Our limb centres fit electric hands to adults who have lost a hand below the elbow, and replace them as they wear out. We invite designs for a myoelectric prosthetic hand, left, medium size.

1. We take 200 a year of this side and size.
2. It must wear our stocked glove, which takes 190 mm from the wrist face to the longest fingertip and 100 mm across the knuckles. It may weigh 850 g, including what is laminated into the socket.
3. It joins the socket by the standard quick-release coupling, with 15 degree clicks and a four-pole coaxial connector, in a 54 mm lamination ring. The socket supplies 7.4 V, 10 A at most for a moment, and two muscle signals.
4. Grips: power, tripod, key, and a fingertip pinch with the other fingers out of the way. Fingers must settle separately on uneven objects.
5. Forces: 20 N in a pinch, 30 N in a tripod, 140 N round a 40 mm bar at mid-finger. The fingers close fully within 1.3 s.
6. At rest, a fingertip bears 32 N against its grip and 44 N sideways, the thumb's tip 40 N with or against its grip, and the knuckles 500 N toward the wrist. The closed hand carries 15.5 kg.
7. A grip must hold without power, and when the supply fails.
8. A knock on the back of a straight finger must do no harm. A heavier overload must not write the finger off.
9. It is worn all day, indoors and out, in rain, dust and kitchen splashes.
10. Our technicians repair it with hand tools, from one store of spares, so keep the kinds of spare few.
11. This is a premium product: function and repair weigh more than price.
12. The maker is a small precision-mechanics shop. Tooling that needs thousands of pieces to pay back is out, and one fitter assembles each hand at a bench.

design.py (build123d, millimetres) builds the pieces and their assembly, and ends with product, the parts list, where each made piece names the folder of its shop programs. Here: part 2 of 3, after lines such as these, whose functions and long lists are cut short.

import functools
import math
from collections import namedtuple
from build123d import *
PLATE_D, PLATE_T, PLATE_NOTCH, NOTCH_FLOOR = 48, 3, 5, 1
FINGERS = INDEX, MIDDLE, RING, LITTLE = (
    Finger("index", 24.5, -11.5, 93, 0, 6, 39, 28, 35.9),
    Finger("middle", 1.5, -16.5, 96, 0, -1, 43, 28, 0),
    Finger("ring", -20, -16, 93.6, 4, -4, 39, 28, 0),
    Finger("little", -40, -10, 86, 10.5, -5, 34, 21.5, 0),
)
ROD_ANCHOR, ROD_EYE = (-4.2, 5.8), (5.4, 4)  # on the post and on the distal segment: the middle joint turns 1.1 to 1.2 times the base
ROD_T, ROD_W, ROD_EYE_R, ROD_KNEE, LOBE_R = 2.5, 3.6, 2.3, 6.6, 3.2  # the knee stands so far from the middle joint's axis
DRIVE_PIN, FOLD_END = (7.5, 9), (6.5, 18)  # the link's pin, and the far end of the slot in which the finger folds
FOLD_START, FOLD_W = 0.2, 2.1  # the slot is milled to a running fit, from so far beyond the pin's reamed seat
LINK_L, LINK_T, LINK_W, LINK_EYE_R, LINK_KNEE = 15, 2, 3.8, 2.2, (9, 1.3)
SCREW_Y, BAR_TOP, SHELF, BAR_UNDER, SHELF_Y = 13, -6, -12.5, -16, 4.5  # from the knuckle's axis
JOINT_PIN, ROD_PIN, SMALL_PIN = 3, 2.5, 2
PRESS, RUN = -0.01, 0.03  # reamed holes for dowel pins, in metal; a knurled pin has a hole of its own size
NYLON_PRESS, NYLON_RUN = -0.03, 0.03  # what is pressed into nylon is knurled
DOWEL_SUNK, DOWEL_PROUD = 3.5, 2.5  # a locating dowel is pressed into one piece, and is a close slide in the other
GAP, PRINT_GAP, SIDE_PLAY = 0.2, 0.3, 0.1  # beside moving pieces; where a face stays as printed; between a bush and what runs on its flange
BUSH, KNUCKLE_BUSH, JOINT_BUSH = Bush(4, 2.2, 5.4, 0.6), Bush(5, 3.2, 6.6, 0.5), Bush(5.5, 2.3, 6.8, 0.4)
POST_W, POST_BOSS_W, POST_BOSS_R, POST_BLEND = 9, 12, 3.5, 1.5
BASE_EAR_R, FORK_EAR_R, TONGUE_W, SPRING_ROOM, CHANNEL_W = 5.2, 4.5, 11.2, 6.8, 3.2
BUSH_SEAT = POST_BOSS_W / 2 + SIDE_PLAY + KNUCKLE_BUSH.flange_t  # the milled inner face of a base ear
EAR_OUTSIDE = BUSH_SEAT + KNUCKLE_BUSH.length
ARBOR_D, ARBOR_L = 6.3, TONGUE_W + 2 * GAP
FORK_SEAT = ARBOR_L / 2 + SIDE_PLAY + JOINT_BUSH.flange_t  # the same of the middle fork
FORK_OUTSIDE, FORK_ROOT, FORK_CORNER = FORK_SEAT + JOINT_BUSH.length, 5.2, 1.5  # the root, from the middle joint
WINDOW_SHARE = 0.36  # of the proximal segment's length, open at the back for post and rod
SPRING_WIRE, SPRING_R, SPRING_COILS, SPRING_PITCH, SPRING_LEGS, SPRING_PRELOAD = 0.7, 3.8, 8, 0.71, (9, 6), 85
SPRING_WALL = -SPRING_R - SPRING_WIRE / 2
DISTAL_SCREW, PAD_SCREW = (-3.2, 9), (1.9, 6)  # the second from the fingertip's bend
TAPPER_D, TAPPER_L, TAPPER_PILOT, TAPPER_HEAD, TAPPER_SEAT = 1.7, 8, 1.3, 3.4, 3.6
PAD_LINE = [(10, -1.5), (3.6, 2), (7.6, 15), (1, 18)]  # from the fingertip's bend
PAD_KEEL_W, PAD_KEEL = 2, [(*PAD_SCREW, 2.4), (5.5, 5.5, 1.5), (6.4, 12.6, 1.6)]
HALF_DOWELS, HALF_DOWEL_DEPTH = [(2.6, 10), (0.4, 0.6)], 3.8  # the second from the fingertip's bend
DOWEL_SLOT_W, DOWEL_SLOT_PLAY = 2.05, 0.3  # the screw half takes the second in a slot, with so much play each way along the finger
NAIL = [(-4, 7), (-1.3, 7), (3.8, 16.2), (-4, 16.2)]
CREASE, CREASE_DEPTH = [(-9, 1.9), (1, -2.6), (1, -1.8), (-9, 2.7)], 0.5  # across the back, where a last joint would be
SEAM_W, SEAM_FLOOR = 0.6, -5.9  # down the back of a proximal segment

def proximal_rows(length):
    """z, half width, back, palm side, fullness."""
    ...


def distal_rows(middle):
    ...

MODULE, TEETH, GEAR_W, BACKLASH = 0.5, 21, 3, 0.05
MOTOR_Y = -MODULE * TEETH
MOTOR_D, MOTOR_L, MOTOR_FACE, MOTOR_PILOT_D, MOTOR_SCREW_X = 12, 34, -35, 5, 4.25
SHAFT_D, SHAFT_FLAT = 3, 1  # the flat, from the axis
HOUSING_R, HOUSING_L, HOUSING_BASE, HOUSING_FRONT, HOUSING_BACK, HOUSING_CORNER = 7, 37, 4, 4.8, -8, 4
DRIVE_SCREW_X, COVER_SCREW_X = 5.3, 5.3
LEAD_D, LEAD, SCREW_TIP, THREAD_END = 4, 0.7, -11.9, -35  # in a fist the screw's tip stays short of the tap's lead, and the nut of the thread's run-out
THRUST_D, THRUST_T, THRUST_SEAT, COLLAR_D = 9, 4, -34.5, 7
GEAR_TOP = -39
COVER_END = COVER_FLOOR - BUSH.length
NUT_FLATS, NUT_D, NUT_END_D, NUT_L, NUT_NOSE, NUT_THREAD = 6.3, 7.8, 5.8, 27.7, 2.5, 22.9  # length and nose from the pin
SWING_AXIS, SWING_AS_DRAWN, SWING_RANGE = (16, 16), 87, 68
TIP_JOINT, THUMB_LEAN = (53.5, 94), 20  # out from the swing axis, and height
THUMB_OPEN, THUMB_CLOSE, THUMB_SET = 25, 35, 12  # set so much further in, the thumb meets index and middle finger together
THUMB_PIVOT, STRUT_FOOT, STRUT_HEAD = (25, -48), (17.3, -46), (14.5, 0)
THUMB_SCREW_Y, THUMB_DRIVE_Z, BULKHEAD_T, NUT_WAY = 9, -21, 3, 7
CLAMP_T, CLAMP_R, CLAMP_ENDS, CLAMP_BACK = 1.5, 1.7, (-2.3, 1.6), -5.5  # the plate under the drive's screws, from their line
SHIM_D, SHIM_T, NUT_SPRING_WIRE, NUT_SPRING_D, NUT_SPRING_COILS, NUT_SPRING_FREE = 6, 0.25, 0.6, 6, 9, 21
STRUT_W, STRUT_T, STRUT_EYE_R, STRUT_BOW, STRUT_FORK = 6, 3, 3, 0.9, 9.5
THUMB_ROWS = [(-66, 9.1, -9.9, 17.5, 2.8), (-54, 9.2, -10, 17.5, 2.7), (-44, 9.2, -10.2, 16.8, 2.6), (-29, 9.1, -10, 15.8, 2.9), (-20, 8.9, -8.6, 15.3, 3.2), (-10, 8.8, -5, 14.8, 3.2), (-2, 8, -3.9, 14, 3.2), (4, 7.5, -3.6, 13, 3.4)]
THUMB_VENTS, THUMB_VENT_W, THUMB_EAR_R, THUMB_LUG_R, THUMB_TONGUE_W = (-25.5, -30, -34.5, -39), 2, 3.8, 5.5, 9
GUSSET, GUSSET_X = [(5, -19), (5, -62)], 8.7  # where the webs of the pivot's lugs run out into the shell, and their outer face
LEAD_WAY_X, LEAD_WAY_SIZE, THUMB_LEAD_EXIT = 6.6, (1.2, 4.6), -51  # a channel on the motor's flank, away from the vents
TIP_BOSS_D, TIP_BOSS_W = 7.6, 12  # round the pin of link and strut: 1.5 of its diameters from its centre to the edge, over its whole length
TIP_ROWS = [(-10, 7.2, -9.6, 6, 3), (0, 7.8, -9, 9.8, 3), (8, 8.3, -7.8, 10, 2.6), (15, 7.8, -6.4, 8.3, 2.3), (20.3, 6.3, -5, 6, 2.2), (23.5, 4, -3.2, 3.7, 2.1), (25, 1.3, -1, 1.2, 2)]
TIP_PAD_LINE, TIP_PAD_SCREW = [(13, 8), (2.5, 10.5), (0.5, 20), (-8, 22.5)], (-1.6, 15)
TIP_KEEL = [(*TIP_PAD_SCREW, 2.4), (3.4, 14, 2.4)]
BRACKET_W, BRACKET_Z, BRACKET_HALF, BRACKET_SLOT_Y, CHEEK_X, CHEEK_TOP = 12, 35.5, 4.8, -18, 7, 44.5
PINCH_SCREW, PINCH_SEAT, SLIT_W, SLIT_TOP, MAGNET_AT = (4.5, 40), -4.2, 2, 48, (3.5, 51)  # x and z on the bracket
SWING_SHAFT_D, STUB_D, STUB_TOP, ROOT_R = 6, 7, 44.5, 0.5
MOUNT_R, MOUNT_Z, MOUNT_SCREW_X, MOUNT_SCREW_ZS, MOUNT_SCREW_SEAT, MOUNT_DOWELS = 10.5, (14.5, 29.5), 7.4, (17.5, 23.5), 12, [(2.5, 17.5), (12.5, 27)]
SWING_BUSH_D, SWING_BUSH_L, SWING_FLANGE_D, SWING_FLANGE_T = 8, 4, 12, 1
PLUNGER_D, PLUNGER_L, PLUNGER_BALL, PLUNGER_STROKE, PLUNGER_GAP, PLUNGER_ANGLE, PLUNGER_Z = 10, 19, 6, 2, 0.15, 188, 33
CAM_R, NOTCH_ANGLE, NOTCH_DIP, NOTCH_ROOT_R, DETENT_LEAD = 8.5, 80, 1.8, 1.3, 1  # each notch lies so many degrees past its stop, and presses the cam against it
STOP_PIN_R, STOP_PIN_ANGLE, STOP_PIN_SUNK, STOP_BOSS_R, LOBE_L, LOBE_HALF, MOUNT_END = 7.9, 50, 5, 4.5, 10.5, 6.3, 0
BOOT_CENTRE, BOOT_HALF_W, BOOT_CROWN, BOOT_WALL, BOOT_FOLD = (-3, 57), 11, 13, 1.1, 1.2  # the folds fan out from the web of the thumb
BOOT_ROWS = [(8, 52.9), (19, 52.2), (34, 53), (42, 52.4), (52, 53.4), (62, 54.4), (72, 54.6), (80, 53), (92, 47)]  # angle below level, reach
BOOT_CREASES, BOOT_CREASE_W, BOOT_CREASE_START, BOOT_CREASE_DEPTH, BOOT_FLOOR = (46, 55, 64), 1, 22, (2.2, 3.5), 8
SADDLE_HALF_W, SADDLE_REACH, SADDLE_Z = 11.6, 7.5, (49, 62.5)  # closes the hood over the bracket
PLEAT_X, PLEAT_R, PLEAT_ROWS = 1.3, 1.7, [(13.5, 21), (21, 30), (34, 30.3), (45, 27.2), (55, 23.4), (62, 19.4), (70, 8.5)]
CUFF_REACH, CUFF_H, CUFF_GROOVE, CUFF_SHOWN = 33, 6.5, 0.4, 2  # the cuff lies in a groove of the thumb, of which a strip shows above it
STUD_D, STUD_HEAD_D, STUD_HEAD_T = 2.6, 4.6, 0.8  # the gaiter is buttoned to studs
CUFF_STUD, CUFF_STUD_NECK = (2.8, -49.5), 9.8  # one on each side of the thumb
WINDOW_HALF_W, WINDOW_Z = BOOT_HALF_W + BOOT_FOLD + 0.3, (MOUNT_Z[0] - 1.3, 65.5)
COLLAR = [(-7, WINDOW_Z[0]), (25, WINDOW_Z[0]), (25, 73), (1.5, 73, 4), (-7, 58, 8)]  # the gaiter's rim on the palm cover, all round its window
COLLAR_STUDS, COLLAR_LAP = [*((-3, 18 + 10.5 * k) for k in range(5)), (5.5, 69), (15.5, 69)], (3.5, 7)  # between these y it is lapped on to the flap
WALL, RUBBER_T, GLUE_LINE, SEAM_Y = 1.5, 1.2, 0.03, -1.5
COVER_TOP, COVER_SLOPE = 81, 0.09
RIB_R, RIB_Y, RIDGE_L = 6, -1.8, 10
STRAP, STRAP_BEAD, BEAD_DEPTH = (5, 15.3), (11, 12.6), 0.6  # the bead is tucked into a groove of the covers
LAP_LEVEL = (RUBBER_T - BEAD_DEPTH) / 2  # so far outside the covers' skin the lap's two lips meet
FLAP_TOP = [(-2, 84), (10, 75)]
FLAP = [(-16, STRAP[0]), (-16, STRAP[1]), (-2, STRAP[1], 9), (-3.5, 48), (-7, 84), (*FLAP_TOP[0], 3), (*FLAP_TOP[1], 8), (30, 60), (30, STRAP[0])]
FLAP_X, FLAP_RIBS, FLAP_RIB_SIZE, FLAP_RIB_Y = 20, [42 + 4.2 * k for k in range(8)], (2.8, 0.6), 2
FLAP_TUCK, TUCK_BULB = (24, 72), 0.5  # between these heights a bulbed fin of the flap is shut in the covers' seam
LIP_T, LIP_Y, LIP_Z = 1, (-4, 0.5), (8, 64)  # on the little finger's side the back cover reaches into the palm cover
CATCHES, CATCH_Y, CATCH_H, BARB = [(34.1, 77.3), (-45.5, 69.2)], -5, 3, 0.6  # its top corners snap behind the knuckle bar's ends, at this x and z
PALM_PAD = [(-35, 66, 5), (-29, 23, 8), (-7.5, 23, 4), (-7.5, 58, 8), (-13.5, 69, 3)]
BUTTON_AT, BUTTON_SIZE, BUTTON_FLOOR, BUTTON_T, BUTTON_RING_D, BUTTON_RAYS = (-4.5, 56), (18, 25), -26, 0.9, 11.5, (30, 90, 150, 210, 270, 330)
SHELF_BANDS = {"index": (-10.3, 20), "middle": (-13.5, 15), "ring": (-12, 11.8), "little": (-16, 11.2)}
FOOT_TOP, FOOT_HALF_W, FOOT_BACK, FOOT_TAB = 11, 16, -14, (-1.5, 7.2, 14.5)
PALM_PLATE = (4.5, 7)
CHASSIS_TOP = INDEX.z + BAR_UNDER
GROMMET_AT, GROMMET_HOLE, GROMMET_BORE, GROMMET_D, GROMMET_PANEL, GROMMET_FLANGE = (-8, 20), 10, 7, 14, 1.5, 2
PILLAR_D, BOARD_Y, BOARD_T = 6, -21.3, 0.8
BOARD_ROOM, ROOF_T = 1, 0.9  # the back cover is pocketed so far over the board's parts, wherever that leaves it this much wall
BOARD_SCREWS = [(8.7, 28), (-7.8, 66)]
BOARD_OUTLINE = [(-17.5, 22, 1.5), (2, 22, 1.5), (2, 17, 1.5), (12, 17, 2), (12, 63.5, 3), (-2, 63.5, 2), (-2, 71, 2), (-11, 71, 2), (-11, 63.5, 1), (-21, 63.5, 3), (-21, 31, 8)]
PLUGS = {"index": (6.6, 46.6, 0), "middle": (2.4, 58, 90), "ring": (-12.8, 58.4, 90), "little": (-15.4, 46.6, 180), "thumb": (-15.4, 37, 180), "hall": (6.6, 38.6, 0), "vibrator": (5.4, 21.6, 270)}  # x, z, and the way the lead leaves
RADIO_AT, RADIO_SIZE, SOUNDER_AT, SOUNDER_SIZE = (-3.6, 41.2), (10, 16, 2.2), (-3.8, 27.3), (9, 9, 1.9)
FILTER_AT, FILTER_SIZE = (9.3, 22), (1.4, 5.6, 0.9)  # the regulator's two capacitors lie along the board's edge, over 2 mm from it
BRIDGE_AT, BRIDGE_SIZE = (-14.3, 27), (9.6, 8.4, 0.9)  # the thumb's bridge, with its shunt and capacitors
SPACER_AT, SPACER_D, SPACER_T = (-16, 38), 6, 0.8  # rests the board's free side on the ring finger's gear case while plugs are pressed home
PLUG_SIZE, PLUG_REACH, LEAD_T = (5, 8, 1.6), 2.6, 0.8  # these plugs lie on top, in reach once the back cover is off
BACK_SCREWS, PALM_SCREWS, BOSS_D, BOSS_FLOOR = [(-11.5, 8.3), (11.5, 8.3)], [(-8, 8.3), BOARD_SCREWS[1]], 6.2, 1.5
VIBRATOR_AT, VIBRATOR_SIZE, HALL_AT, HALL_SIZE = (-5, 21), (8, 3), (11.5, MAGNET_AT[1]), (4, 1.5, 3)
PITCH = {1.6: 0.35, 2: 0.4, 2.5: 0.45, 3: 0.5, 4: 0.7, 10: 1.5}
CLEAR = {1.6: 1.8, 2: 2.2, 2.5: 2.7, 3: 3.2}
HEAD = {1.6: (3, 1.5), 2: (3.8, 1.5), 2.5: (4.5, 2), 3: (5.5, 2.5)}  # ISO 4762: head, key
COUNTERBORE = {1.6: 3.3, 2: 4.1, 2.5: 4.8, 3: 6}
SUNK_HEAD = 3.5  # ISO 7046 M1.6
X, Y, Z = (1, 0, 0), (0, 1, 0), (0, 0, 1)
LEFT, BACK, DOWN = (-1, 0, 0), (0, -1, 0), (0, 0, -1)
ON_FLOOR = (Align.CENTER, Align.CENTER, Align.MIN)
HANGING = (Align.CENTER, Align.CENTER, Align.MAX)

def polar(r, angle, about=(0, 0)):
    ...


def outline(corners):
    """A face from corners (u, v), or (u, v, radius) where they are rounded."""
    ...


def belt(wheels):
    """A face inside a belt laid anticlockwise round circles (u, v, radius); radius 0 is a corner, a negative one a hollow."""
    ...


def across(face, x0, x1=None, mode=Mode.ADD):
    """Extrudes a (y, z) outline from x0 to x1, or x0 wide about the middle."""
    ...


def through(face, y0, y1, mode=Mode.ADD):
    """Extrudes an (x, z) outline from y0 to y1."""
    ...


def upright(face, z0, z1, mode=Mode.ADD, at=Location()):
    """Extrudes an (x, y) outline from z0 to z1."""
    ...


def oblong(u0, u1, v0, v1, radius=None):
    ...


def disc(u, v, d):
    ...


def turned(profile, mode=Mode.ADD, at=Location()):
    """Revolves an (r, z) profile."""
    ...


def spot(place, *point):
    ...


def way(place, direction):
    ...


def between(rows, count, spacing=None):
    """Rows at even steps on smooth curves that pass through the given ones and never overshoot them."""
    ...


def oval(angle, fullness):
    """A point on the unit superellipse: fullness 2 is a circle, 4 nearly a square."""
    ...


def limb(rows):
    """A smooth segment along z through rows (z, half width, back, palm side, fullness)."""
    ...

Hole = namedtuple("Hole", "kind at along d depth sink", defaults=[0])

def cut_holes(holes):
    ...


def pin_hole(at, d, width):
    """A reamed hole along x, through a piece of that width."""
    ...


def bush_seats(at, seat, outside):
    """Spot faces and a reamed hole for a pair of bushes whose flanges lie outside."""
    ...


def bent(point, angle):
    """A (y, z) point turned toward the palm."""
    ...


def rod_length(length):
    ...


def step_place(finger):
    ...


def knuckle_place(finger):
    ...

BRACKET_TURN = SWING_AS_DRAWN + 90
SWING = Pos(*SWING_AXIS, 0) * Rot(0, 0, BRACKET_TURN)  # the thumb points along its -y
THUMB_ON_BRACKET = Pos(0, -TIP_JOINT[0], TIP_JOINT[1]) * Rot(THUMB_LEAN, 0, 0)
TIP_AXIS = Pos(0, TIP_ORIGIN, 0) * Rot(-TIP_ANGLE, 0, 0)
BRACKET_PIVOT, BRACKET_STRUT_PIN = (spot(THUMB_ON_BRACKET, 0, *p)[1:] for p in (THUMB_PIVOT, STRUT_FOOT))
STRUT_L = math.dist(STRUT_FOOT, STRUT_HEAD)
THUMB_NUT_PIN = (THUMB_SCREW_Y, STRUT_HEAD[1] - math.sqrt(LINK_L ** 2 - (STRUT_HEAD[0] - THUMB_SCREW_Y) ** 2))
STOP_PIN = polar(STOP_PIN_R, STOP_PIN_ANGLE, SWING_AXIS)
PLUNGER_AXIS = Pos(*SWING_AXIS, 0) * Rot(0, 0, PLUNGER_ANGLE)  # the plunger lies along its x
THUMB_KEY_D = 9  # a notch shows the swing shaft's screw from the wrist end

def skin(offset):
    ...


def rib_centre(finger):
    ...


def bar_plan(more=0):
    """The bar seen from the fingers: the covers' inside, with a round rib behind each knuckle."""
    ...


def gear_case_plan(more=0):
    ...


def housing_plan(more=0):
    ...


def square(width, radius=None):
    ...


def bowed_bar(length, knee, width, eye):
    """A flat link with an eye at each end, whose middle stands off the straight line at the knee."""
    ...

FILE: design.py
def make_gearmotor_shaft():
    end = GEAR_TOP - GEAR_W - MOTOR_FACE
    with BuildPart() as shaft:
        turned([(0, end), (SHAFT_D / 2 - 0.2, end), (SHAFT_D / 2, end + 0.2), (SHAFT_D / 2, 4.95), (0, 4.95)])
        upright(oblong(SHAFT_FLAT, SHAFT_D, -SHAFT_D, SHAFT_D), end, end + GEAR_W, Mode.SUBTRACT)
    return shaft.part


def make_thrust_washer():
    """The housing washer of the thrust ball bearing."""
    with BuildPart() as washer:
        turned([(LEAD_D / 2 + 0.1, -1.2), (THRUST_D / 2, -1.2), (THRUST_D / 2, 0), (LEAD_D / 2 + 0.1, 0)])
    return washer.part


def make_thrust_cage():
    """Its shaft washer with the caged balls."""
    r = THRUST_D / 2 - 0.1
    with BuildPart() as cage:
        turned([(LEAD_D / 2, -THRUST_T), (r, -THRUST_T), (r, 1.2 - THRUST_T), (r - 0.5, 1.2 - THRUST_T), (r - 0.5, -1.2), (LEAD_D / 2 + 0.5, -1.2), (LEAD_D / 2 + 0.5, 1.2 - THRUST_T), (LEAD_D / 2, 1.2 - THRUST_T)])
    return cage.part


# ================================================================ fingers

def proximal_holes(length):
    return [pin_hole(at, d, 20) for at, d in (((0, 0), KNUCKLE_BUSH.d), ((0, length), JOINT_BUSH.d), (DRIVE_PIN, SMALL_PIN + NYLON_RUN))]


def forks(length):
    """Seen from the back: the room between the ears at each end. The bushes' flanges lie inside, and keep them in."""
    return [oblong(-BUSH_SEAT, BUSH_SEAT, -9, 5.5, FORK_CORNER), oblong(-FORK_SEAT, FORK_SEAT, length - FORK_ROOT, length + 9, FORK_CORNER)]


def fold_slot():
    slope = math.degrees(math.atan2(FOLD_END[1] - DRIVE_PIN[1], FOLD_END[0] - DRIVE_PIN[0]))
    return belt([(*polar(FOLD_START, slope, DRIVE_PIN), FOLD_W / 2), (*FOLD_END, FOLD_W / 2)])


LINK_ROOM, ROD_ROOM, TONGUE_ROOM = (t + 2 * PRINT_GAP for t in (LINK_T, ROD_T, TONGUE_W))


def make_proximal(length):
    """Under 32 N at the tip its knuckle bushes bear 650 N, which is 20 MPa on the nylon, and those of the middle joint 294 N, which is 12 MPa."""
    window, fork = WINDOW_SHARE * length, length - FORK_ROOT
    with BuildPart() as segment:
        add(limb(proximal_rows(length)))
        across(belt([(0, 0, BASE_EAR_R), (7.3, 3.7, -1.8), (13, 7, 0), (13, length - 15, 0), (9, length - 4.5, -4), (0, length, FORK_EAR_R), (-7, length - 7, 0), (-7, 7, 0)]), 22, mode=Mode.INTERSECT)
        for room in forks(length):
            through(room, -9, 14, Mode.SUBTRACT)
        through(outline([(-POST_W / 2 - 0.3, 0), (POST_W / 2 + 0.3, 0), (POST_W / 2 - 0.3, window, 2), (0.3 - POST_W / 2, window, 2)]), -9, 4.2, Mode.SUBTRACT)
        across(outline([(SPRING_WALL, 5), (4.6, 5), (4.6, 14), (9.6, length - 7), (9.6, length), (SPRING_WALL, length)]), CHANNEL_W, mode=Mode.SUBTRACT)
        across(oblong(0, 14, 5, FOLD_END[1] + LINK_EYE_R + 0.3), LINK_ROOM, mode=Mode.SUBTRACT)  # cheeks close beside the link carry its pin
        across(outline([(-9, fork), (SPRING_WALL, fork), (-1, length - 8.2), (2.5, length - 9.5), (14, length - 11.4), (14, length + 6), (-9, length + 6)]), TONGUE_ROOM, mode=Mode.SUBTRACT)
        across(oblong(SPRING_WALL, 0, length - SPRING_LEGS[0] - 1, length), SPRING_ROOM + 2 * GAP, mode=Mode.SUBTRACT)
        across(oblong(-9, SEAM_FLOOR, 0, length), SEAM_W, mode=Mode.SUBTRACT)
        across(fold_slot(), 22, mode=Mode.SUBTRACT)
        for hole in proximal_holes(length):
            across(disc(*hole.at[1:], hole.d), hole.depth, mode=Mode.SUBTRACT)
    return segment.part


def pad_zone(points):
    """All that lies on the palm side of a pad's seat."""
    return outline([*points, (points[-1][0], points[-1][1] + 10), (20, points[-1][1] + 10), (20, points[0][1])])


def shifted(points, up):
    return [(y, z + up, *more) for y, z, *more in points]


def inset(rows, depth):
    """A limb's rows, so far under its skin."""
    return [(z, half - depth, y0 + depth, y1 - depth, n) for z, half, y0, y1, n in rows]


def distal_screws(middle):
    return [DISTAL_SCREW, *shifted([PAD_SCREW], middle)]


def distal_dowels(middle):
    return [HALF_DOWELS[0], *shifted(HALF_DOWELS[1:], middle)]


def dowel_seats(middle, side):
    """Both dowels sit in the boss half; the screw half slides over the first. Reamed in the same set-up as the holes for arbor and pin."""
    places, d = (distal_dowels(middle), SMALL_PIN) if side < 0 else (HALF_DOWELS[:1], SMALL_PIN + NYLON_RUN)
    return [Hole("seat", (0, *at), (side, 0, 0), d, HALF_DOWEL_DEPTH) for at in places]


def dowel_slot(middle):
    """The second dowel only keeps the screw half from turning on the arbor, so their distance may scatter."""
    y, z = distal_dowels(middle)[1]
    return belt([(y, z + end * DOWEL_SLOT_PLAY, DOWEL_SLOT_W / 2) for end in (-1, 1)])


def distal_holes(side):
    """The rod's pin grips by its knurl alone, in the screw half's outer cheek. Its shank spreads no wall beside the spring, and slides into the boss half."""
    return [pin_hole((0, 0), JOINT_BUSH.d, TONGUE_W), pin_hole(ROD_EYE, ROD_PIN + NYLON_RUN * (side < 0), TONGUE_W)]


def tapper_holes(at, split=0):
    """Head room and clearance on the +x side, the pilot beyond the split."""
    return [Hole("flat", (10, *at), LEFT, TAPPER_HEAD, 10 - TAPPER_SEAT), Hole("through", (TAPPER_SEAT, *at), LEFT, TAPPER_D + GAP, TAPPER_SEAT - split),
            Hole("flat", (split, *at), LEFT, TAPPER_PILOT, split + TAPPER_L - TAPPER_SEAT + 0.5)]


@functools.cache
def distal(middle):
    """Middle and end phalanx as one rigid segment, before it is parted down the middle."""
    flank = outline([(-9, -6), (9, -6), (9, 9.4), (-1, 5.4), (-3.8, 3.5), (-9, -0.6)])
    with BuildPart() as segment:
        add(limb(distal_rows(middle)))
        with BuildPart(mode=Mode.SUBTRACT):
            across(outline(shifted(CREASE, middle)), 20)
            add(limb(inset(distal_rows(middle), CREASE_DEPTH)), mode=Mode.SUBTRACT)
        across(belt([(0, 0, FORK_EAR_R), (7.3, 2.6, 0), (15, 20, 0), (15, 55, 0), (-9, 55, 0), (-9, 3, 0)]), 20, mode=Mode.INTERSECT)
        for side in (1, -1):
            across(flank, side * TONGUE_W / 2, side * 10, Mode.SUBTRACT)
        across(belt([(0, 0, LOBE_R), (*ROD_EYE, LOBE_R), (2, 9, 0)]), TONGUE_W)
        leg, coil = SPRING_LEGS[1] + 0.6, GAP - SPRING_WALL
        across(outline([(-9, -6), (9, -6), (9, 0), (coil, 0), (coil, coil, coil - 0.2), (0, coil), (0, leg), (SPRING_WALL, leg), (SPRING_WALL, 2), (-9, 0.8)]), SPRING_ROOM, mode=Mode.SUBTRACT)
        across(oblong(0, 9, -1, ROD_EYE[1] + LOBE_R), ROD_ROOM, mode=Mode.SUBTRACT)  # cheeks close beside the rod carry its pin
        across(oblong(-4, 3.4, 12.5, middle - 2, 2), 7, mode=Mode.SUBTRACT)  # hollow
        across(pad_zone(shifted(PAD_LINE, middle)), 20, mode=Mode.SUBTRACT)
        across(belt(shifted(PAD_KEEL, middle)), PAD_KEEL_W, mode=Mode.SUBTRACT)
        across(outline(shifted(NAIL, middle)), 20, mode=Mode.SUBTRACT)
        cut_holes([hole for at in distal_screws(middle) for hole in tapper_holes(at)])
    return segment.part


def make_distal_half(middle, side):
    with BuildPart() as half:
        add(distal(middle))
        split(bisect_by=Plane.YZ, keep=Keep.TOP if side > 0 else Keep.BOTTOM)
        cut_holes(distal_holes(side) + dowel_seats(middle, side))
        if side > 0:
            across(dowel_slot(middle), 0, HALF_DOWEL_DEPTH, Mode.SUBTRACT)
    return half.part


def make_finger_pad():
    """z = 0 at the fingertip's bend."""
    with BuildPart() as pad:
        add(limb([(z - MIDDLE.middle, *row) for z, *row in distal_rows(MIDDLE.middle)]))
        across(pad_zone(PAD_LINE), 20, mode=Mode.INTERSECT)
        across(belt(PAD_KEEL), PAD_KEEL_W)
        across(disc(*PAD_SCREW, TAPPER_D + 0.1), PAD_KEEL_W, mode=Mode.SUBTRACT)
    return pad.part


def rod_holes(length):
    return [Hole("ream", (x, 0, ROD_T), DOWN, d + RUN, ROD_T) for x, d in ((0, SMALL_PIN), (rod_length(length), ROD_PIN))]


def make_rod(length):
    """The coupling rod; its knee passes the return spring of a straight finger."""
    joint = Vector(0, length) - Vector(ROD_ANCHOR)
    along = (joint + Vector(ROD_EYE)).normalized()
    knee = joint.dot(along), ROD_KNEE - joint.cross(along).length
    with BuildPart() as rod:
        upright(bowed_bar(rod_length(length), knee, ROD_W, ROD_EYE_R), 0, ROD_T)
        cut_holes(rod_holes(length))
    return rod.part


def spring_path(bend):
    """The wire's centre line, coiled about z; the first leg comes in along +y."""
    turns = SPRING_COILS + bend / 360
    coil = Edge.make_helix(SPRING_PITCH, SPRING_PITCH * turns, SPRING_R, center=(0, 0, -SPRING_PITCH * turns / 2))
    last = Vector(polar(SPRING_LEGS[1], 90 + bend))
    return [Edge.make_line(coil @ 0 - Vector(0, SPRING_LEGS[0]), coil @ 0), coil, Edge.make_line(coil @ 1, coil @ 1 + last)]


def make_return_spring(bend):
    with BuildPart() as spring:
        path = Wire(spring_path(bend))
        with BuildSketch(Plane(path @ 0, z_dir=path % 0)):
            Rectangle(SPRING_WIRE, SPRING_WIRE)
        sweep(path=path, is_frenet=True)
    return spring.part


ARBOR_END = [(JOINT_BUSH.d / 2 - 0.15, ARBOR_L / 2), (JOINT_BUSH.d / 2 + 0.015, ARBOR_L / 2 - 0.3), (JOINT_BUSH.d / 2 + 0.015, SPRING_ROOM / 2), (ARBOR_D / 2, SPRING_ROOM / 2)]
ARBOR_BORE = JOINT_PIN + PRESS


def make_spring_arbor():
    """The hub of the middle joint. It holds the joint's pin, its collar centres the coil, and its knurled ends spread the joint's 294 N over the distal halves, at 12 MPa."""
    half = [(ARBOR_BORE / 2, ARBOR_L / 2), *ARBOR_END]
    with BuildPart() as arbor:
        turned([*half, *((r, -z) for r, z in reversed(half))])
    return arbor.part


# ================================================================ thumb

TIP_EAR_X = THUMB_TONGUE_W / 2 + PRINT_GAP
THUMB_SHELL_HOLES = [pin_hole(THUMB_PIVOT, KNUCKLE_BUSH.d, 2 * EAR_OUTSIDE), *bush_seats((0, 0), TIP_EAR_X + BUSH.length, 9)]
LEAD_WAY = Pos(LEAD_WAY_X, THUMB_SCREW_Y + MOTOR_Y)


def cuff_band(above=0):
    """The gaiter's cuff seen from the side, on the bracket."""
    return Pos(-BOOT_CENTRE[0], BOOT_CENTRE[1]) * Rot(0, 0, BOOT_ROWS[0][0]) * oblong(-60, -CUFF_REACH, -CUFF_H, above)


def cuff_studs():
    for side in (1, -1):
        across(disc(*CUFF_STUD, STUD_D), side * (HOUSING_R + 1), side * CUFF_STUD_NECK)
        across(disc(*CUFF_STUD, STUD_HEAD_D), side * CUFF_STUD_NECK, side * (CUFF_STUD_NECK + STUD_HEAD_T))


CLAMP_HOLES = [Hole("through", (side * DRIVE_SCREW_X, 0, CLAMP_T), DOWN, CLEAR[1.6], CLAMP_T) for side in (1, -1)]


def clamp_plan(more=0):
    right = [(NUT_WAY / 2 - 0.5, CLAMP_BACK + CLAMP_R), *((DRIVE_SCREW_X, y) for y in CLAMP_ENDS)]
    return belt([(x, y, CLAMP_R + more) for x, y in (*right, *((-x, y) for x, y in reversed(right)))])


def nut_way():
    """Passes the nut's piston, and is open toward the strut."""
    return oblong(-NUT_WAY / 2, NUT_WAY / 2, -NUT_WAY / 2, NUT_WAY, 1.2)


def make_clamp_plate():
    """A push of 40 N on the back of the open thumb pulls the drive with 470 N; the plate spreads that over 62 mm2 of the nylon bulkhead, at 8 MPa."""
    with BuildPart() as plate:
        upright(clamp_plan(), 0, CLAMP_T)
        upright(nut_way(), 0, CLAMP_T, Mode.SUBTRACT)
        cut_holes(CLAMP_HOLES)
    return plate.part


NUT_SPRING_L = THUMB_NUT_PIN[1] - NUT_L - THUMB_DRIVE_Z - THRUST_SEAT


def make_ring(bore, d, height):
    with BuildPart() as ring:
        turned([(bore / 2, 0), (d / 2, 0), (d / 2, height), (bore / 2, height)])
    return ring.part


def make_nut_spring():
    return make_ring(NUT_SPRING_D - 2 * NUT_SPRING_WIRE, NUT_SPRING_D, NUT_SPRING_L)


def make_thumb_shell():
    """The thumb's base segment: a sleeve round its drive. Two webs carry the pivot's pull up to the bulkhead."""
    drive, floor = Pos(0, THUMB_SCREW_Y, 0), THUMB_DRIVE_Z + BULKHEAD_T
    gear_case, (deep, wide) = THUMB_DRIVE_Z - HOUSING_L + HOUSING_BASE + 0.3, LEAD_WAY_SIZE
    with BuildPart() as shell:
        add(limb(THUMB_ROWS))
        with BuildPart(mode=Mode.SUBTRACT):
            across(Rot(0, 0, -THUMB_LEAN) * Pos(TIP_JOINT[0], -TIP_JOINT[1]) * cuff_band(CUFF_SHOWN), 22)
            add(limb(inset(THUMB_ROWS, CUFF_GROOVE)), mode=Mode.SUBTRACT)
        across(belt([(0, 0, THUMB_EAR_R), (-12, -2, 0), (-12, -58, 0), (-3, -65, 0), (19, -65, 0), (19, -11, 0), (7, -7, 0)]), 22, mode=Mode.INTERSECT)
        across(disc(0, 0, 2 * THUMB_EAR_R - 0.4), 2 * (TIP_EAR_X + BUSH.length))
        across(outline([(11, -70), (22, -70), (22, -33), (11, -40, 5)]), 2 * BUSH_SEAT, mode=Mode.SUBTRACT)
        for side in (1, -1):
            across(belt([*((*at, 0) for at in GUSSET), (*THUMB_PIVOT, THUMB_LUG_R)]), side * BUSH_SEAT, side * GUSSET_X)
            across(disc(*THUMB_PIVOT, 2 * THUMB_LUG_R), side * GUSSET_X, side * EAR_OUTSIDE)
        cuff_studs()
        upright(housing_plan(0.3), -70, THUMB_DRIVE_Z, Mode.SUBTRACT, drive)
        upright(disc(0, MOTOR_Y, MOTOR_D + 0.8), -70, THUMB_DRIVE_Z - 0.5, Mode.SUBTRACT, drive)
        upright(gear_case_plan(0.35), -70, gear_case, Mode.SUBTRACT, drive)
        upright(oblong(-2, deep / 2, -wide / 2, wide, 0.5), THUMB_LEAD_EXIT, THUMB_DRIVE_Z - 0.5, Mode.SUBTRACT, LEAD_WAY)
        upright(oblong(-2, 5, -wide / 2, wide / 2), -70, THUMB_LEAD_EXIT, Mode.SUBTRACT, LEAD_WAY)
        across(oblong(12.5, 22, -70, 0), STRUT_W + 0.6, mode=Mode.SUBTRACT)
        across(outline([(-1.5, floor), (11.5, floor), (11.5, -12), (22, -12), (22, 6), (-6, 6), (-6, -4.2), (-1.5, -4.2)]), 2 * TIP_EAR_X, mode=Mode.SUBTRACT)
        upright(nut_way(), THUMB_DRIVE_Z, 0, Mode.SUBTRACT, drive)
        upright(clamp_plan(GAP), floor, 5, Mode.SUBTRACT, drive)
        for side in (1, -1):
            upright(disc(side * DRIVE_SCREW_X, 0, CLEAR[1.6]), THUMB_DRIVE_Z, floor, Mode.SUBTRACT, drive)
        for z in THUMB_VENTS:
            across(oblong(-14, -6.8, z - THUMB_VENT_W / 2, z + THUMB_VENT_W / 2, 0.8), 22, mode=Mode.SUBTRACT)
        cut_holes(THUMB_SHELL_HOLES)
    return shell.part


TIP_HOLES = [pin_hole((0, 0), JOINT_PIN + NYLON_PRESS, THUMB_TONGUE_W), pin_hole(STRUT_HEAD, ROD_PIN, 18)]  # the second pin grips by its knurl alone
TIP_SCREW = spot(TIP_AXIS, 0, *TIP_PAD_SCREW)[1:]


def make_thumb_tip():
    with BuildPart() as tip:
        add(limb(TIP_ROWS))
        across(pad_zone(TIP_PAD_LINE), 20, mode=Mode.SUBTRACT)
        across(belt(TIP_KEEL), PAD_KEEL_W, mode=Mode.SUBTRACT)
    with BuildPart() as segment:
        add(TIP_AXIS * tip.part)
        across(belt([(0, 0, 3.5), (*STRUT_HEAD, 3.5), (40, 20, 0), (20, 40, 0), (-4, 20, 0)]), 20, mode=Mode.INTERSECT)
        across(disc(*STRUT_HEAD, TIP_BOSS_D), TIP_BOSS_W)
        for side in (1, -1):
            across(belt([(0, 0, THUMB_EAR_R + 0.4), (-8, -1, 0), (-8, -6, 0), (10, -6, 0), (10, -4, 0)]), side * THUMB_TONGUE_W / 2, side * 10, Mode.SUBTRACT)
            across(disc(*STRUT_HEAD, TIP_BOSS_D), side * TIP_BOSS_W / 2, side * 10, Mode.SUBTRACT)
        across(belt([(*STRUT_HEAD, STRUT_EYE_R + 0.3), (6, -5, 0), (22, -5, 0), (22, 0, 0)]), STRUT_W + 2 * GAP, mode=Mode.SUBTRACT)
        cut_holes(TIP_HOLES + tapper_holes(TIP_SCREW, -PAD_KEEL_W / 2))
    return segment.part

def make_thumb_pad():
    with BuildPart() as pad:
        add(limb(TIP_ROWS))
        across(pad_zone(TIP_PAD_LINE), 20, mode=Mode.INTERSECT)
        across(belt(TIP_KEEL), PAD_KEEL_W)
        across(disc(*TIP_PAD_SCREW, TAPPER_D + 0.1), PAD_KEEL_W, mode=Mode.SUBTRACT)
    return pad.part


STRUT_HOLES = [Hole("ream", (x, 0, STRUT_W), DOWN, d + RUN, STRUT_W) for x, d in ((0, SMALL_PIN), (STRUT_L, ROD_PIN))]


def strut_fork():
    """Seen from the palm: the thumb's link lies in it."""
    return belt([(x, STRUT_W / 2, LINK_T / 2 + GAP) for x in (STRUT_L - STRUT_FORK, STRUT_L + STRUT_EYE_R + 1)])


def make_thumb_strut():
    with BuildPart() as strut:
        upright(bowed_bar(STRUT_L, (STRUT_L / 2, STRUT_BOW), STRUT_T, STRUT_EYE_R), 0, STRUT_W)
        through(strut_fork(), -5, 5, Mode.SUBTRACT)
        cut_holes(STRUT_HOLES)
    return strut.part


# The thumb's gear cover meets the bracket's toe at the open end, where the motor stalls and the count is set.
BRACKET_TOE = BRACKET_PIVOT[0] + bent((THUMB_SCREW_Y + HOUSING_R - THUMB_PIVOT[0], THUMB_DRIVE_Z + COVER_END - THUMB_PIVOT[1]), -THUMB_LEAN - THUMB_OPEN)[0]
BRACKET_HOLES = [pin_hole(BRACKET_PIVOT, JOINT_PIN + PRESS, BRACKET_W), pin_hole(BRACKET_STRUT_PIN, SMALL_PIN + PRESS, BRACKET_W),
                 Hole("seat", (0, 0, BRACKET_Z), Z, STUB_D, STUB_TOP - BRACKET_Z + 1, STUB_D + 2 * ROOT_R),
                 Hole("flat", (PINCH_SCREW[0], BRACKET_TOE, PINCH_SCREW[1]), Y, COUNTERBORE[3], PINCH_SEAT - BRACKET_TOE),
                 Hole("flat", (PINCH_SCREW[0], PINCH_SEAT, PINCH_SCREW[1]), Y, CLEAR[3], -PINCH_SEAT),
                 Hole("tap", (PINCH_SCREW[0], 0, PINCH_SCREW[1]), Y, 3, BRACKET_HALF + 1),
                 Hole("flat", (MAGNET_AT[0], BRACKET_HALF, MAGNET_AT[1]), BACK, 3.05, 2)]


def bracket_slit():
    return belt([(0, z, SLIT_W / 2) for z in (BRACKET_Z - 1, SLIT_TOP - SLIT_W / 2)])


def bracket_side():
    return belt([(BRACKET_TOE, BRACKET_Z, 0), (BRACKET_HALF, BRACKET_Z, 0), (BRACKET_HALF - 4, 54, 4), (*BRACKET_PIVOT, 3.6), (*BRACKET_STRUT_PIN, 3), (-BRACKET_HALF - 4.2, 47, -3.5), (BRACKET_TOE, PINCH_SCREW[1], 0)])


def make_thumb_bracket():
    """Carries the thumb's pivot and strut. Its slit foot is pinched on the swing shaft: 1 N m on the screw holds 2.4 N m."""
    with BuildPart() as bracket:
        across(bracket_side(), -BRACKET_W / 2, CHEEK_X)
        across(oblong(-30, 10, CHEEK_TOP, 65), BRACKET_W / 2, CHEEK_X, Mode.SUBTRACT)
        across(oblong(-30, BRACKET_SLOT_Y, 45, 65), STRUT_W + 2 * GAP, mode=Mode.SUBTRACT)  # a fork for the strut
        across(bracket_slit(), 2 * CHEEK_X, mode=Mode.SUBTRACT)
        cut_holes(BRACKET_HOLES)
    return bracket.part


LOBE_FACE, LOBE_Z = CAM_R + 0.3, (PLUNGER_Z - LOBE_HALF, PLUNGER_Z + LOBE_HALF)
PLUNGER_HOLE = Hole("tap", spot(PLUNGER_AXIS, LOBE_FACE + LOBE_L, 0, PLUNGER_Z), way(PLUNGER_AXIS, LEFT), PLUNGER_D, LOBE_L + 2 * PITCH[PLUNGER_D])
MOUNT_HOLES = [Hole("ream", (*SWING_AXIS, MOUNT_Z[1]), DOWN, SWING_BUSH_D, MOUNT_Z[1] - MOUNT_Z[0]),
               Hole("seat", (*STOP_PIN, MOUNT_Z[1]), DOWN, JOINT_PIN + PRESS, STOP_PIN_SUNK),
               *(Hole("seat", (x, PALM_PLATE[1], z), Y, SMALL_PIN + PRESS, DOWEL_SUNK) for x, z in MOUNT_DOWELS),
               *(Hole("through", (MOUNT_SCREW_X, MOUNT_SCREW_SEAT, z), BACK, CLEAR[3], MOUNT_SCREW_SEAT - PALM_PLATE[1]) for z in MOUNT_SCREW_ZS)]


def head_recess():
    """Room for the mount screws' heads, and for the thumb's lead."""
    r = HEAD[3][0] / 2 + 0.35
    return oblong(MOUNT_END - 2 * r, MOUNT_SCREW_X + r, MOUNT_Z[0] - 2 * r, LOBE_Z[0], r)


def make_thumb_mount():
    """A barrel for the swing shaft, which swells round the stop pin, and beside it a lobe for the plunger."""
    (x, y), back = SWING_AXIS, PALM_PLATE[1]
    with BuildPart() as mount:
        upright(oblong(LOBE_FACE, LOBE_FACE + LOBE_L, -LOBE_HALF, 12), *LOBE_Z, at=PLUNGER_AXIS)
        upright(oblong(-10, x, back, 30), *LOBE_Z, Mode.INTERSECT)
        upright(belt([(MOUNT_END, back, 0), (x + 7, back, 0), (x, y, MOUNT_R), (*STOP_PIN, STOP_BOSS_R), (x, y, MOUNT_R), (MOUNT_END, y, 0)]), *MOUNT_Z)
        through(head_recess(), MOUNT_SCREW_SEAT, y + MOUNT_R, Mode.SUBTRACT)
        cut_holes([*MOUNT_HOLES, PLUNGER_HOLE])
    return mount.part


SHAFT_END, CAM_Z = MOUNT_Z[0] - SWING_FLANGE_T - 0.05, MOUNT_Z[1] + SWING_FLANGE_T
JOURNAL_R, STUB_R = SWING_SHAFT_D / 2 - 0.015, STUB_D / 2 - 0.01
SWING_SHAFT_PROFILE = [(0, SHAFT_END), (JOURNAL_R - 0.3, SHAFT_END), (JOURNAL_R, SHAFT_END + 0.3), (JOURNAL_R, CAM_Z, ROOT_R), (CAM_R, CAM_Z), (CAM_R, BRACKET_Z),
                       (STUB_R, BRACKET_Z, ROOT_R), (STUB_R, STUB_TOP - 0.5), (STUB_R - 0.5, STUB_TOP), (0, STUB_TOP)]
SWING_SHAFT_HOLE = Hole("tap", (0, 0, SHAFT_END), Z, 3, 6.2)
NOTCH_APEX = CAM_R - NOTCH_DIP + PLUNGER_BALL / 2 * (1 - 1 / math.sin(math.radians(NOTCH_ANGLE / 2)))
STUB_FLAT = STUB_R * math.cos(math.acos((PINCH_SCREW[0] - 1.5) / STUB_R) + math.radians(THUMB_SET / 2))


def cam_cuts():
    """Two notches for the plunger's ball, and a cut-away whose ends meet the stop pin."""
    notch = outline([(NOTCH_APEX, 0, NOTCH_ROOT_R), *(polar(8, side * NOTCH_ANGLE / 2, (NOTCH_APEX, 0)) for side in (-1, 1))])
    play = math.degrees(0.1 / STOP_PIN_R)
    way_round = Edge.make_circle(STOP_PIN_R, start_angle=STOP_PIN_ANGLE + play, end_angle=STOP_PIN_ANGLE + SWING_RANGE - play)
    with BuildSketch() as cut_away:
        SlotArc(way_round, JOINT_PIN + 0.2)
    return [Rot(0, 0, -BRACKET_TURN) * cut for cut in (cut_away.face(), *(Rot(0, 0, PLUNGER_ANGLE + turn) * notch for turn in (-DETENT_LEAD, SWING_RANGE + DETENT_LEAD)))]


def make_swing_shaft():
    """Journal, hardened cam and stub. The pinch screw lies in the stub's flat, which keeps the bracket on and limits its setting."""
    with BuildPart() as shaft:
        turned(SWING_SHAFT_PROFILE)
        for cut in cam_cuts():
            upright(cut, CAM_Z, BRACKET_Z, Mode.SUBTRACT)
        upright(Rot(0, 0, THUMB_SET / 2) * oblong(STUB_FLAT, STUB_D, -STUB_D, STUB_D), PINCH_SCREW[1] - CLEAR[3] / 2, PINCH_SCREW[1] + CLEAR[3] / 2, Mode.SUBTRACT)
        cut_holes([SWING_SHAFT_HOLE])
    return shaft.part


def make_swing_bush():
    r, bore, end = SWING_BUSH_D / 2, SWING_SHAFT_D / 2 + 0.01, SWING_FLANGE_T - SWING_BUSH_L
    with BuildPart() as bush:
        turned([(bore, end), (r - 0.3, end), (r, end + 0.5), (r, 0), (SWING_FLANGE_D / 2, 0), (SWING_FLANGE_D / 2, SWING_FLANGE_T), (bore, SWING_FLANGE_T, ROOT_R)])
    return bush.part


def make_plunger():
    """Its nose points along +z."""
    r, ball = PLUNGER_D / 2, PLUNGER_BALL / 2
    lip, room = math.sqrt(ball ** 2 - (ball - PLUNGER_STROKE - 0.3) ** 2), ball + 0.05
    with BuildPart() as body:
        turned([(0, -PLUNGER_L), (r - 0.9, -PLUNGER_L), (r, 0.9 - PLUNGER_L), (r, -0.9), (r - 0.9, 0), (lip, 0), (lip, -0.3), (room, -0.3), (room, -14), (0, -14)])
        across(oblong(-0.8, 0.8, -PLUNGER_L, 2 - PLUNGER_L), PLUNGER_D, mode=Mode.SUBTRACT)
    return body.part


def make_plunger_ball():
    with BuildPart() as ball:
        with Locations((0, 0, PLUNGER_STROKE - PLUNGER_BALL / 2)):
            Sphere(PLUNGER_BALL / 2)
    return ball.part


# ================================================================ covers

def cover_zone():
    """Seen from the back: from the wrist plate to the sloping top edge."""
    return outline([(-55, PLATE_T), (45, PLATE_T), (45, COVER_TOP + 45 * COVER_SLOPE), (-55, COVER_TOP - 55 * COVER_SLOPE)])


def cover_screw_holes(at, face, side):
    """A deep counterbore from outside; side is -1 at the back and 1 at the palm."""
    seat = face + side * BOSS_FLOOR
    return [Hole("flat", (at[0], side * 30, at[1]), (0, -side, 0), COUNTERBORE[2], 30 - side * seat), Hole("through", (at[0], seat, at[1]), (0, -side, 0), CLEAR[2], BOSS_FLOOR)]


def button_outline(more=0):
    with BuildSketch() as oval_button:
        Ellipse(BUTTON_SIZE[0] / 2 + more, BUTTON_SIZE[1] / 2 + more)
    return oval_button.face()


@functools.cache
def strap_groove():
    """For the strap's bead, and for the lower lip of the gaiter's lap."""
    with BuildPart() as groove:
        upright(oblong(-45, 45, -35, 35), *STRAP_BEAD)
        across(oblong(COLLAR_LAP[0] - 1, COLLAR_LAP[1], STRAP_BEAD[0] + 1, 84), FLAP_X, 45)
        add(skin(-BEAD_DEPTH), mode=Mode.SUBTRACT)
    return groove.part


def seam_strip(outside, inside, side, ys, zs):
    """A strip along the covers' seam between two offsets of the skin; side is 1 by the thumb."""
    with BuildPart() as strip:
        across(oblong(*ys, *zs), 0, side * 55)
        add(skin(outside), mode=Mode.INTERSECT)
        add(skin(inside), mode=Mode.SUBTRACT)
    return strip.part


def little_relief():
    """The little finger folds over this corner of both covers, and its drive comes close to their walls."""
    drive = knuckle_place(LITTLE) * Pos(0, SCREW_Y, BAR_UNDER)
    upright(oblong(-20, 0, 5.8, 20), -10.4, 10, Mode.SUBTRACT, step_place(LITTLE))
    upright(housing_plan(GAP), -HOUSING_L / 2, GAP, Mode.SUBTRACT, drive)
    upright(gear_case_plan(GAP), COVER_END - GAP, GEAR_TOP, Mode.SUBTRACT, drive)


def make_back_cover():
    with BuildPart() as cover:
        add(skin(0))
        for finger in FINGERS:  # a ridge runs down from each knuckle
            low = finger.z + BAR_UNDER - 1.5
            turned([(0, low - RIDGE_L), (RIB_R - 2, low - RIDGE_L), (RIB_R + 1.3, low, 8), (RIB_R + 1.3, 87), (0, 87)], at=Pos(*rib_centre(finger), 0) * Rot(0, 0, 90))
        through(cover_zone(), -40, SEAM_Y, Mode.INTERSECT)
        with BuildPart(mode=Mode.SUBTRACT):
            add(skin(-WALL))
            for at in BACK_SCREWS:
                through(disc(*at, BOSS_D), -40, FOOT_BACK, Mode.SUBTRACT)
            through(Pos(*BUTTON_AT) * button_outline(1.2), -40, BUTTON_FLOOR + 1.1, Mode.SUBTRACT)
        upright(bar_plan(0.25), CHASSIS_TOP - 0.3, 90, Mode.SUBTRACT)
        upright(disc(*rib_centre(LITTLE), 2 * RIB_R + 0.7), LITTLE.z + BAR_UNDER - 1.5, 90, Mode.SUBTRACT)
        little_relief()
        through(Pos(*BUTTON_AT) * button_outline(0.1), -40, BUTTON_FLOOR, Mode.SUBTRACT)
        through(disc(*BUTTON_AT, BUTTON_RING_D - 1.5), -40, BOARD_Y, Mode.SUBTRACT)
        plugs = [(Pos(x, z) * Rot(0, 0, angle), PLUG_SIZE) for x, z, angle in PLUGS.values()]
        others = [(Pos(*at), size) for at, size in ((RADIO_AT, RADIO_SIZE), (SOUNDER_AT, SOUNDER_SIZE), (FILTER_AT, FILTER_SIZE), (BRIDGE_AT, BRIDGE_SIZE), (BOARD_SCREWS[0], (3, 3, 1.6)))]
        with BuildPart(mode=Mode.SUBTRACT):  # room over the board's parts
            for place, (width, length, height) in plugs + others:
                u, v = (width + BOARD_ROOM) / 2, (length + BOARD_ROOM) / 2
                through(place * oblong(-u, u, -v, v), BOARD_Y - BOARD_T - height - BOARD_ROOM, BOARD_Y)
            add(skin(-ROOF_T), mode=Mode.INTERSECT)
            through(Pos(*BUTTON_AT) * button_outline(1.2), -40, BUTTON_FLOOR + ROOF_T, Mode.SUBTRACT)
        through(Face(outline(BOARD_OUTLINE).outer_wire().offset_2d(GAP)), BOARD_Y - BOARD_T - GAP, BOARD_Y, Mode.SUBTRACT)
        add(strap_groove(), mode=Mode.SUBTRACT)
        for y0, y1, outside in ((LIP_Y[0], SEAM_Y, 0.5 - WALL), (SEAM_Y, LIP_Y[1], -WALL - GAP)):
            add(seam_strip(outside, -WALL - GAP - LIP_T, -1, (y0, y1), LIP_Z))
        for x, z in CATCHES:
            out = math.copysign(1, x)
            upright(outline([(x + out * u, y) for u, y in ((1, CATCH_Y + 0.1), (-BARB, CATCH_Y + 0.1), (-BARB, CATCH_Y + 0.7), (0.3, SEAM_Y), (1, SEAM_Y))]), z, z + CATCH_H)
        cut_holes([hole for at in BACK_SCREWS for hole in cover_screw_holes(at, FOOT_BACK, -1)])
    return cover.part


def thumb_window():
    """Room for the thumb with its gaiter, over the whole swing."""
    for angle in (0, -SWING_RANGE / 2, -SWING_RANGE):
        upright(oblong(-WINDOW_HALF_W, WINDOW_HALF_W, -40, 0 if angle else 8, 3), *WINDOW_Z, Mode.SUBTRACT, SWING * Rot(0, 0, angle))


def key_notch():
    upright(disc(*SWING_AXIS, THUMB_KEY_D), 0, 9, Mode.SUBTRACT)


def collar_studs(d, height):
    for at in COLLAR_STUDS:
        through(disc(*at, d), 0, 40)
    add(skin(height), mode=Mode.INTERSECT)


def make_palm_cover():
    with BuildPart() as cover:
        collar_studs(STUD_HEAD_D, RUBBER_T + STUD_HEAD_T)
        add(skin(RUBBER_T), mode=Mode.SUBTRACT)
        with BuildPart():
            collar_studs(STUD_D, RUBBER_T + FLAP_RIB_SIZE[1])
        add(skin(0))
        through(cover_zone(), SEAM_Y, 40, Mode.INTERSECT)
        with BuildPart(mode=Mode.SUBTRACT):
            add(skin(-WALL))
            for at in PALM_SCREWS:
                through(disc(*at, BOSS_D + 0.6), PALM_PLATE[1], 40, Mode.SUBTRACT)
        for finger in FINGERS:
            x0, x1 = SHELF_BANDS[finger.name]
            upright(oblong(x0, min(x1, 8.5) if finger is INDEX else x1, 12.5, 40), SHELF - 0.3, 10, Mode.SUBTRACT, step_place(finger))
        across(outline([*FLAP_TOP, (30, FLAP_TOP[1][1]), (30, 90), (FLAP_TOP[0][0], 90)]), FLAP_X + 10, 45, Mode.SUBTRACT)
        little_relief()
        thumb_window()
        key_notch()
        upright(oblong(LOBE_FACE - 1, LOBE_FACE + LOBE_L + 0.3, -LOBE_HALF - 0.3, 0), LOBE_Z[0] - 0.3, LOBE_Z[1] + 0.3, Mode.SUBTRACT, PLUNGER_AXIS)
        across(oblong(SEAM_Y, SEAM_Y + RUBBER_T, STRAP[0] + 1, FLAP_TUCK[1]), FLAP_X, 45, Mode.SUBTRACT)
        upright(belt([(*SWING_AXIS, THUMB_KEY_D / 2 + 0.3), (SWING_AXIS[0], 30, THUMB_KEY_D / 2 + 0.3)]), 9.2, MOUNT_Z[0], Mode.SUBTRACT)
        add(strap_groove(), mode=Mode.SUBTRACT)
        cut_holes([hole for at in PALM_SCREWS for hole in cover_screw_holes(at, PALM_PLATE[1], 1)])
    return cover.part


@functools.cache
def gaiter_sheet():
    """The covers' shape with the gaiter's skin on it: the strap round the wrist, the ribbed flap that rises beside the thumb, and the collar."""
    wide, high = FLAP_RIB_SIZE
    with BuildPart() as sheet:
        add(skin(RUBBER_T))
        with BuildPart():
            for z in FLAP_RIBS:
                across(belt([(FLAP_RIB_Y, z, wide / 2), (30, z - 4, wide / 2)]), FLAP_X, 45)
            add(skin(RUBBER_T + high), mode=Mode.INTERSECT)
        with BuildPart(mode=Mode.INTERSECT):
            upright(oblong(-45, 45, -35, 35), *STRAP)
            across(outline(FLAP), FLAP_X, 45)
            through(outline(COLLAR), 0, 35)
    return sheet.part


def collar_zone(y0, y1=40, mode=Mode.ADD):
    through(oblong(COLLAR[0][0], 45, WINDOW_Z[0], 90), y0, y1, mode)


def make_wrist_gaiter():
    """Strap and flap; the flap ends in the lower lip of a lap."""
    with BuildPart() as gaiter:
        add(gaiter_sheet())
        collar_zone(COLLAR_LAP[1], mode=Mode.SUBTRACT)
        with BuildPart(mode=Mode.SUBTRACT):
            collar_zone(COLLAR_LAP[0])
            add(skin(LAP_LEVEL), mode=Mode.SUBTRACT)
        with BuildPart(mode=Mode.SUBTRACT):
            add(skin(0))
            add(strap_groove(), mode=Mode.SUBTRACT)
        add(seam_strip(RUBBER_T / 4, -WALL - GAP - LIP_T, 1, (SEAM_Y, SEAM_Y + RUBBER_T), FLAP_TUCK))
        add(seam_strip(-WALL - GAP, -WALL - GAP - LIP_T, 1, (SEAM_Y, SEAM_Y + RUBBER_T + TUCK_BULB), FLAP_TUCK))
    return gaiter.part


def fan_plane(angle):
    """Through the web of the thumb, on the bracket, so far below level."""
    return Plane((0, -BOOT_CENTRE[0], BOOT_CENTRE[1]), x_dir=X, z_dir=(0, *polar(1, 270 + angle)))


def boot_section(half, reach, root):
    crown = [(half * u, reach - BOOT_CROWN * (1 - v)) for u, v in (oval(a, 2.6) for a in range(0, 181, 30))]
    return Wire([Edge.make_spline(crown, [(0, 1), (0, -1)]), *Wire.make_polygon([crown[-1], (-root[0], root[1]), root, crown[0]], close=False).edges()])


@functools.cache
def boot(under, beyond=0):
    """The gaiter's hood with its saddle, on the bracket, so far under its skin. It is lofted through sections that fan out; the first are a bellows, the rest is creased."""
    rows, root, sections = between(BOOT_ROWS, 37), (BOOT_HALF_W - under, 3 + under / 2), []
    for k, (angle, reach) in enumerate(rows):
        out = BOOT_FOLD * math.sin(math.pi * min(k, 14) / 4) ** 2 - under
        sections.append(fan_plane(angle - beyond * (k == 0)) * boot_section(BOOT_HALF_W + out, reach + out, root))
    out, (flank, crown) = BOOT_FOLD - under, BOOT_CREASE_DEPTH
    with BuildPart() as hood:
        add(Solid.make_loft(sections))
        for angle in BOOT_CREASES:
            reach = min(rows, key=lambda row: abs(row[0] - angle))[1]
            floor = Face(boot_section(BOOT_HALF_W + out - flank, reach + out - crown, root))
            extrude(fan_plane(angle) * (oblong(-20, 20, BOOT_CREASE_START - under, 70) - floor), BOOT_CREASE_W / 2 + under, both=True, mode=Mode.SUBTRACT)
        through(oblong(under - SADDLE_HALF_W, SADDLE_HALF_W - under, SADDLE_Z[0] + under, SADDLE_Z[1] - under, 3 - under), under - SADDLE_REACH, 8)
    return hood.part


def pleat(under):
    """So far under its skin, at the ends too."""
    rows = [(z + under * (1 - k / 7), crest - PLEAT_R) for k, (z, crest) in enumerate(between(PLEAT_ROWS, 15))]
    return Solid.make_loft([(Pos(0, 0, z) * belt([(PLEAT_X, y, PLEAT_R - under) for y in (2, top)])).outer_wire() for z, top in rows])


def make_thumb_gaiter():
    """Closed all round the thumb's root: its collar is buttoned to the palm cover and its cuff to the thumb, and only folds move between them."""
    with BuildPart() as hollow:
        add(boot(BOOT_WALL, 1))
        across(cuff_band(2), 30, mode=Mode.SUBTRACT)
        upright(square(90), 0, BOOT_FLOOR, Mode.SUBTRACT)  # leaves a foot on the strap
    with BuildPart() as gaiter:
        add(gaiter_sheet())
        collar_zone(COLLAR_LAP[0], mode=Mode.INTERSECT)
        add(pleat(0))
        add(SWING * boot(0))
        for room in (SWING * hollow.part, skin(0), pleat(BOOT_WALL)):
            add(room, mode=Mode.SUBTRACT)
        with BuildPart(mode=Mode.SUBTRACT):
            collar_zone(0, COLLAR_LAP[1])
            add(skin(LAP_LEVEL), mode=Mode.INTERSECT)
        with BuildPart(mode=Mode.SUBTRACT):
            upright(square(90), 0, WINDOW_Z[0])
            add(skin(RUBBER_T + GLUE_LINE), mode=Mode.INTERSECT)
        with BuildPart(mode=Mode.PRIVATE) as thumb:
            add(limb(inset(THUMB_ROWS, CUFF_GROOVE)))
            cuff_studs()
        add(SWING * THUMB_ON_BRACKET * thumb.part, mode=Mode.SUBTRACT)
        extrude(SWING * (Plane.YZ * bracket_side()), BRACKET_W / 2, both=True, mode=Mode.SUBTRACT)
        for at in COLLAR_STUDS:
            through(disc(*at, STUD_D), 0, 40, Mode.SUBTRACT)
    return gaiter.part


def make_palm_pad():
    with BuildPart() as pad:
        add(skin(RUBBER_T))
        through(outline(PALM_PAD), 0, 40, Mode.INTERSECT)
        add(skin(0), mode=Mode.SUBTRACT)
    return pad.part


SWITCH_H = 1.9


def make_button():
    """An oval membrane with a raised ring and rays; z = 0 on its glued face, the pip below presses the switch."""
    with BuildPart() as button:
        upright(button_outline(), 0, BUTTON_T)
        with BuildSketch(Plane.XY.offset(BUTTON_T)):
            for angle in BUTTON_RAYS:
                with Locations(Rot(0, 0, angle) * Pos(BUTTON_RING_D / 2 + 3, 0)):
                    Rectangle(6.4, 0.9)
            add(button_outline(-1), mode=Mode.INTERSECT)
            Circle(BUTTON_RING_D / 2 + 0.5)
            Circle(BUTTON_RING_D / 2 - 0.5, mode=Mode.SUBTRACT)
        extrude(amount=0.35)
        Cylinder(1.5, BOARD_Y - BOARD_T - SWITCH_H - 0.3 - BUTTON_FLOOR, align=HANGING)
    return button.part


# ================================================================ electrics and standard parts

def make_board():
    """Its x and y are the hand's x and z; its top faces the back cover."""
    with BuildPart() as board:
        upright(outline(BOARD_OUTLINE), 0, BOARD_T)
        cut_holes([Hole("through", (*at, BOARD_T), DOWN, CLEAR[1.6], BOARD_T) for at in BOARD_SCREWS])
    return board.part


def make_spacer():
    with BuildPart() as spacer:
        Cylinder(SPACER_D / 2, SPACER_T, align=HANGING)
    return spacer.part


def make_vibrator():
    with BuildPart() as vibrator:
        Cylinder(VIBRATOR_SIZE[0] / 2, VIBRATOR_SIZE[1], align=ON_FLOOR)
        fillet(vibrator.edges().sort_by(Axis.Z)[-1], 0.4)
    return vibrator.part


def make_hall_switch():
    with BuildPart() as switch:
        Box(*HALL_SIZE, align=(Align.CENTER, Align.MIN, Align.CENTER))
        chamfer(switch.edges().filter_by(Axis.Z).group_by(Axis.Y)[-1], 0.6)
    return switch.part


def make_grommet():
    bore, groove, rim, top = GROMMET_BORE / 2, GROMMET_HOLE / 2, GROMMET_D / 2, GROMMET_PANEL + GROMMET_FLANGE
    with BuildPart() as grommet:
        turned([(bore, -GROMMET_FLANGE, 0.4), (rim, -GROMMET_FLANGE, 0.8), (rim, 0, 0.8), (groove, 0), (groove, GROMMET_PANEL), (rim, GROMMET_PANEL, 0.8), (rim, top, 0.8), (bore, top, 0.4)])
    return grommet.part


def hex_socket(across_flats, top, depth):
    upright(outline([polar(across_flats / math.sqrt(3), 60 * k) for k in range(6)]), top - depth, top, Mode.SUBTRACT)


def make_cap_screw(d, length):
    head, key = HEAD[d]
    with BuildPart() as screw:
        turned([(0, -length), (0.38 * d, -length), (d / 2, 0.12 * d - length), (d / 2, 0), (head / 2, 0), (head / 2, 0.9 * d), (head / 2 - 0.08 * d, d), (0, d)])
        hex_socket(key, d, 0.55 * d)
    return screw.part


def cross_recess(top):
    for turn in (0, 90):
        upright(Rot(0, 0, turn) * oblong(-0.8, 0.8, -0.2, 0.2), top - 0.7, top, Mode.SUBTRACT)


SUNK_L = 8


def make_sunk_screw():
    """z = 0 on the countersink's rim."""
    with BuildPart() as screw:
        turned([(0, -SUNK_L), (0.6, -SUNK_L), (0.8, 0.2 - SUNK_L), (0.8, 0.8 - SUNK_HEAD / 2), (1.5, 1.5 - SUNK_HEAD / 2), (1.5, 0), (0, 0)])
        cross_recess(0)
    return screw.part
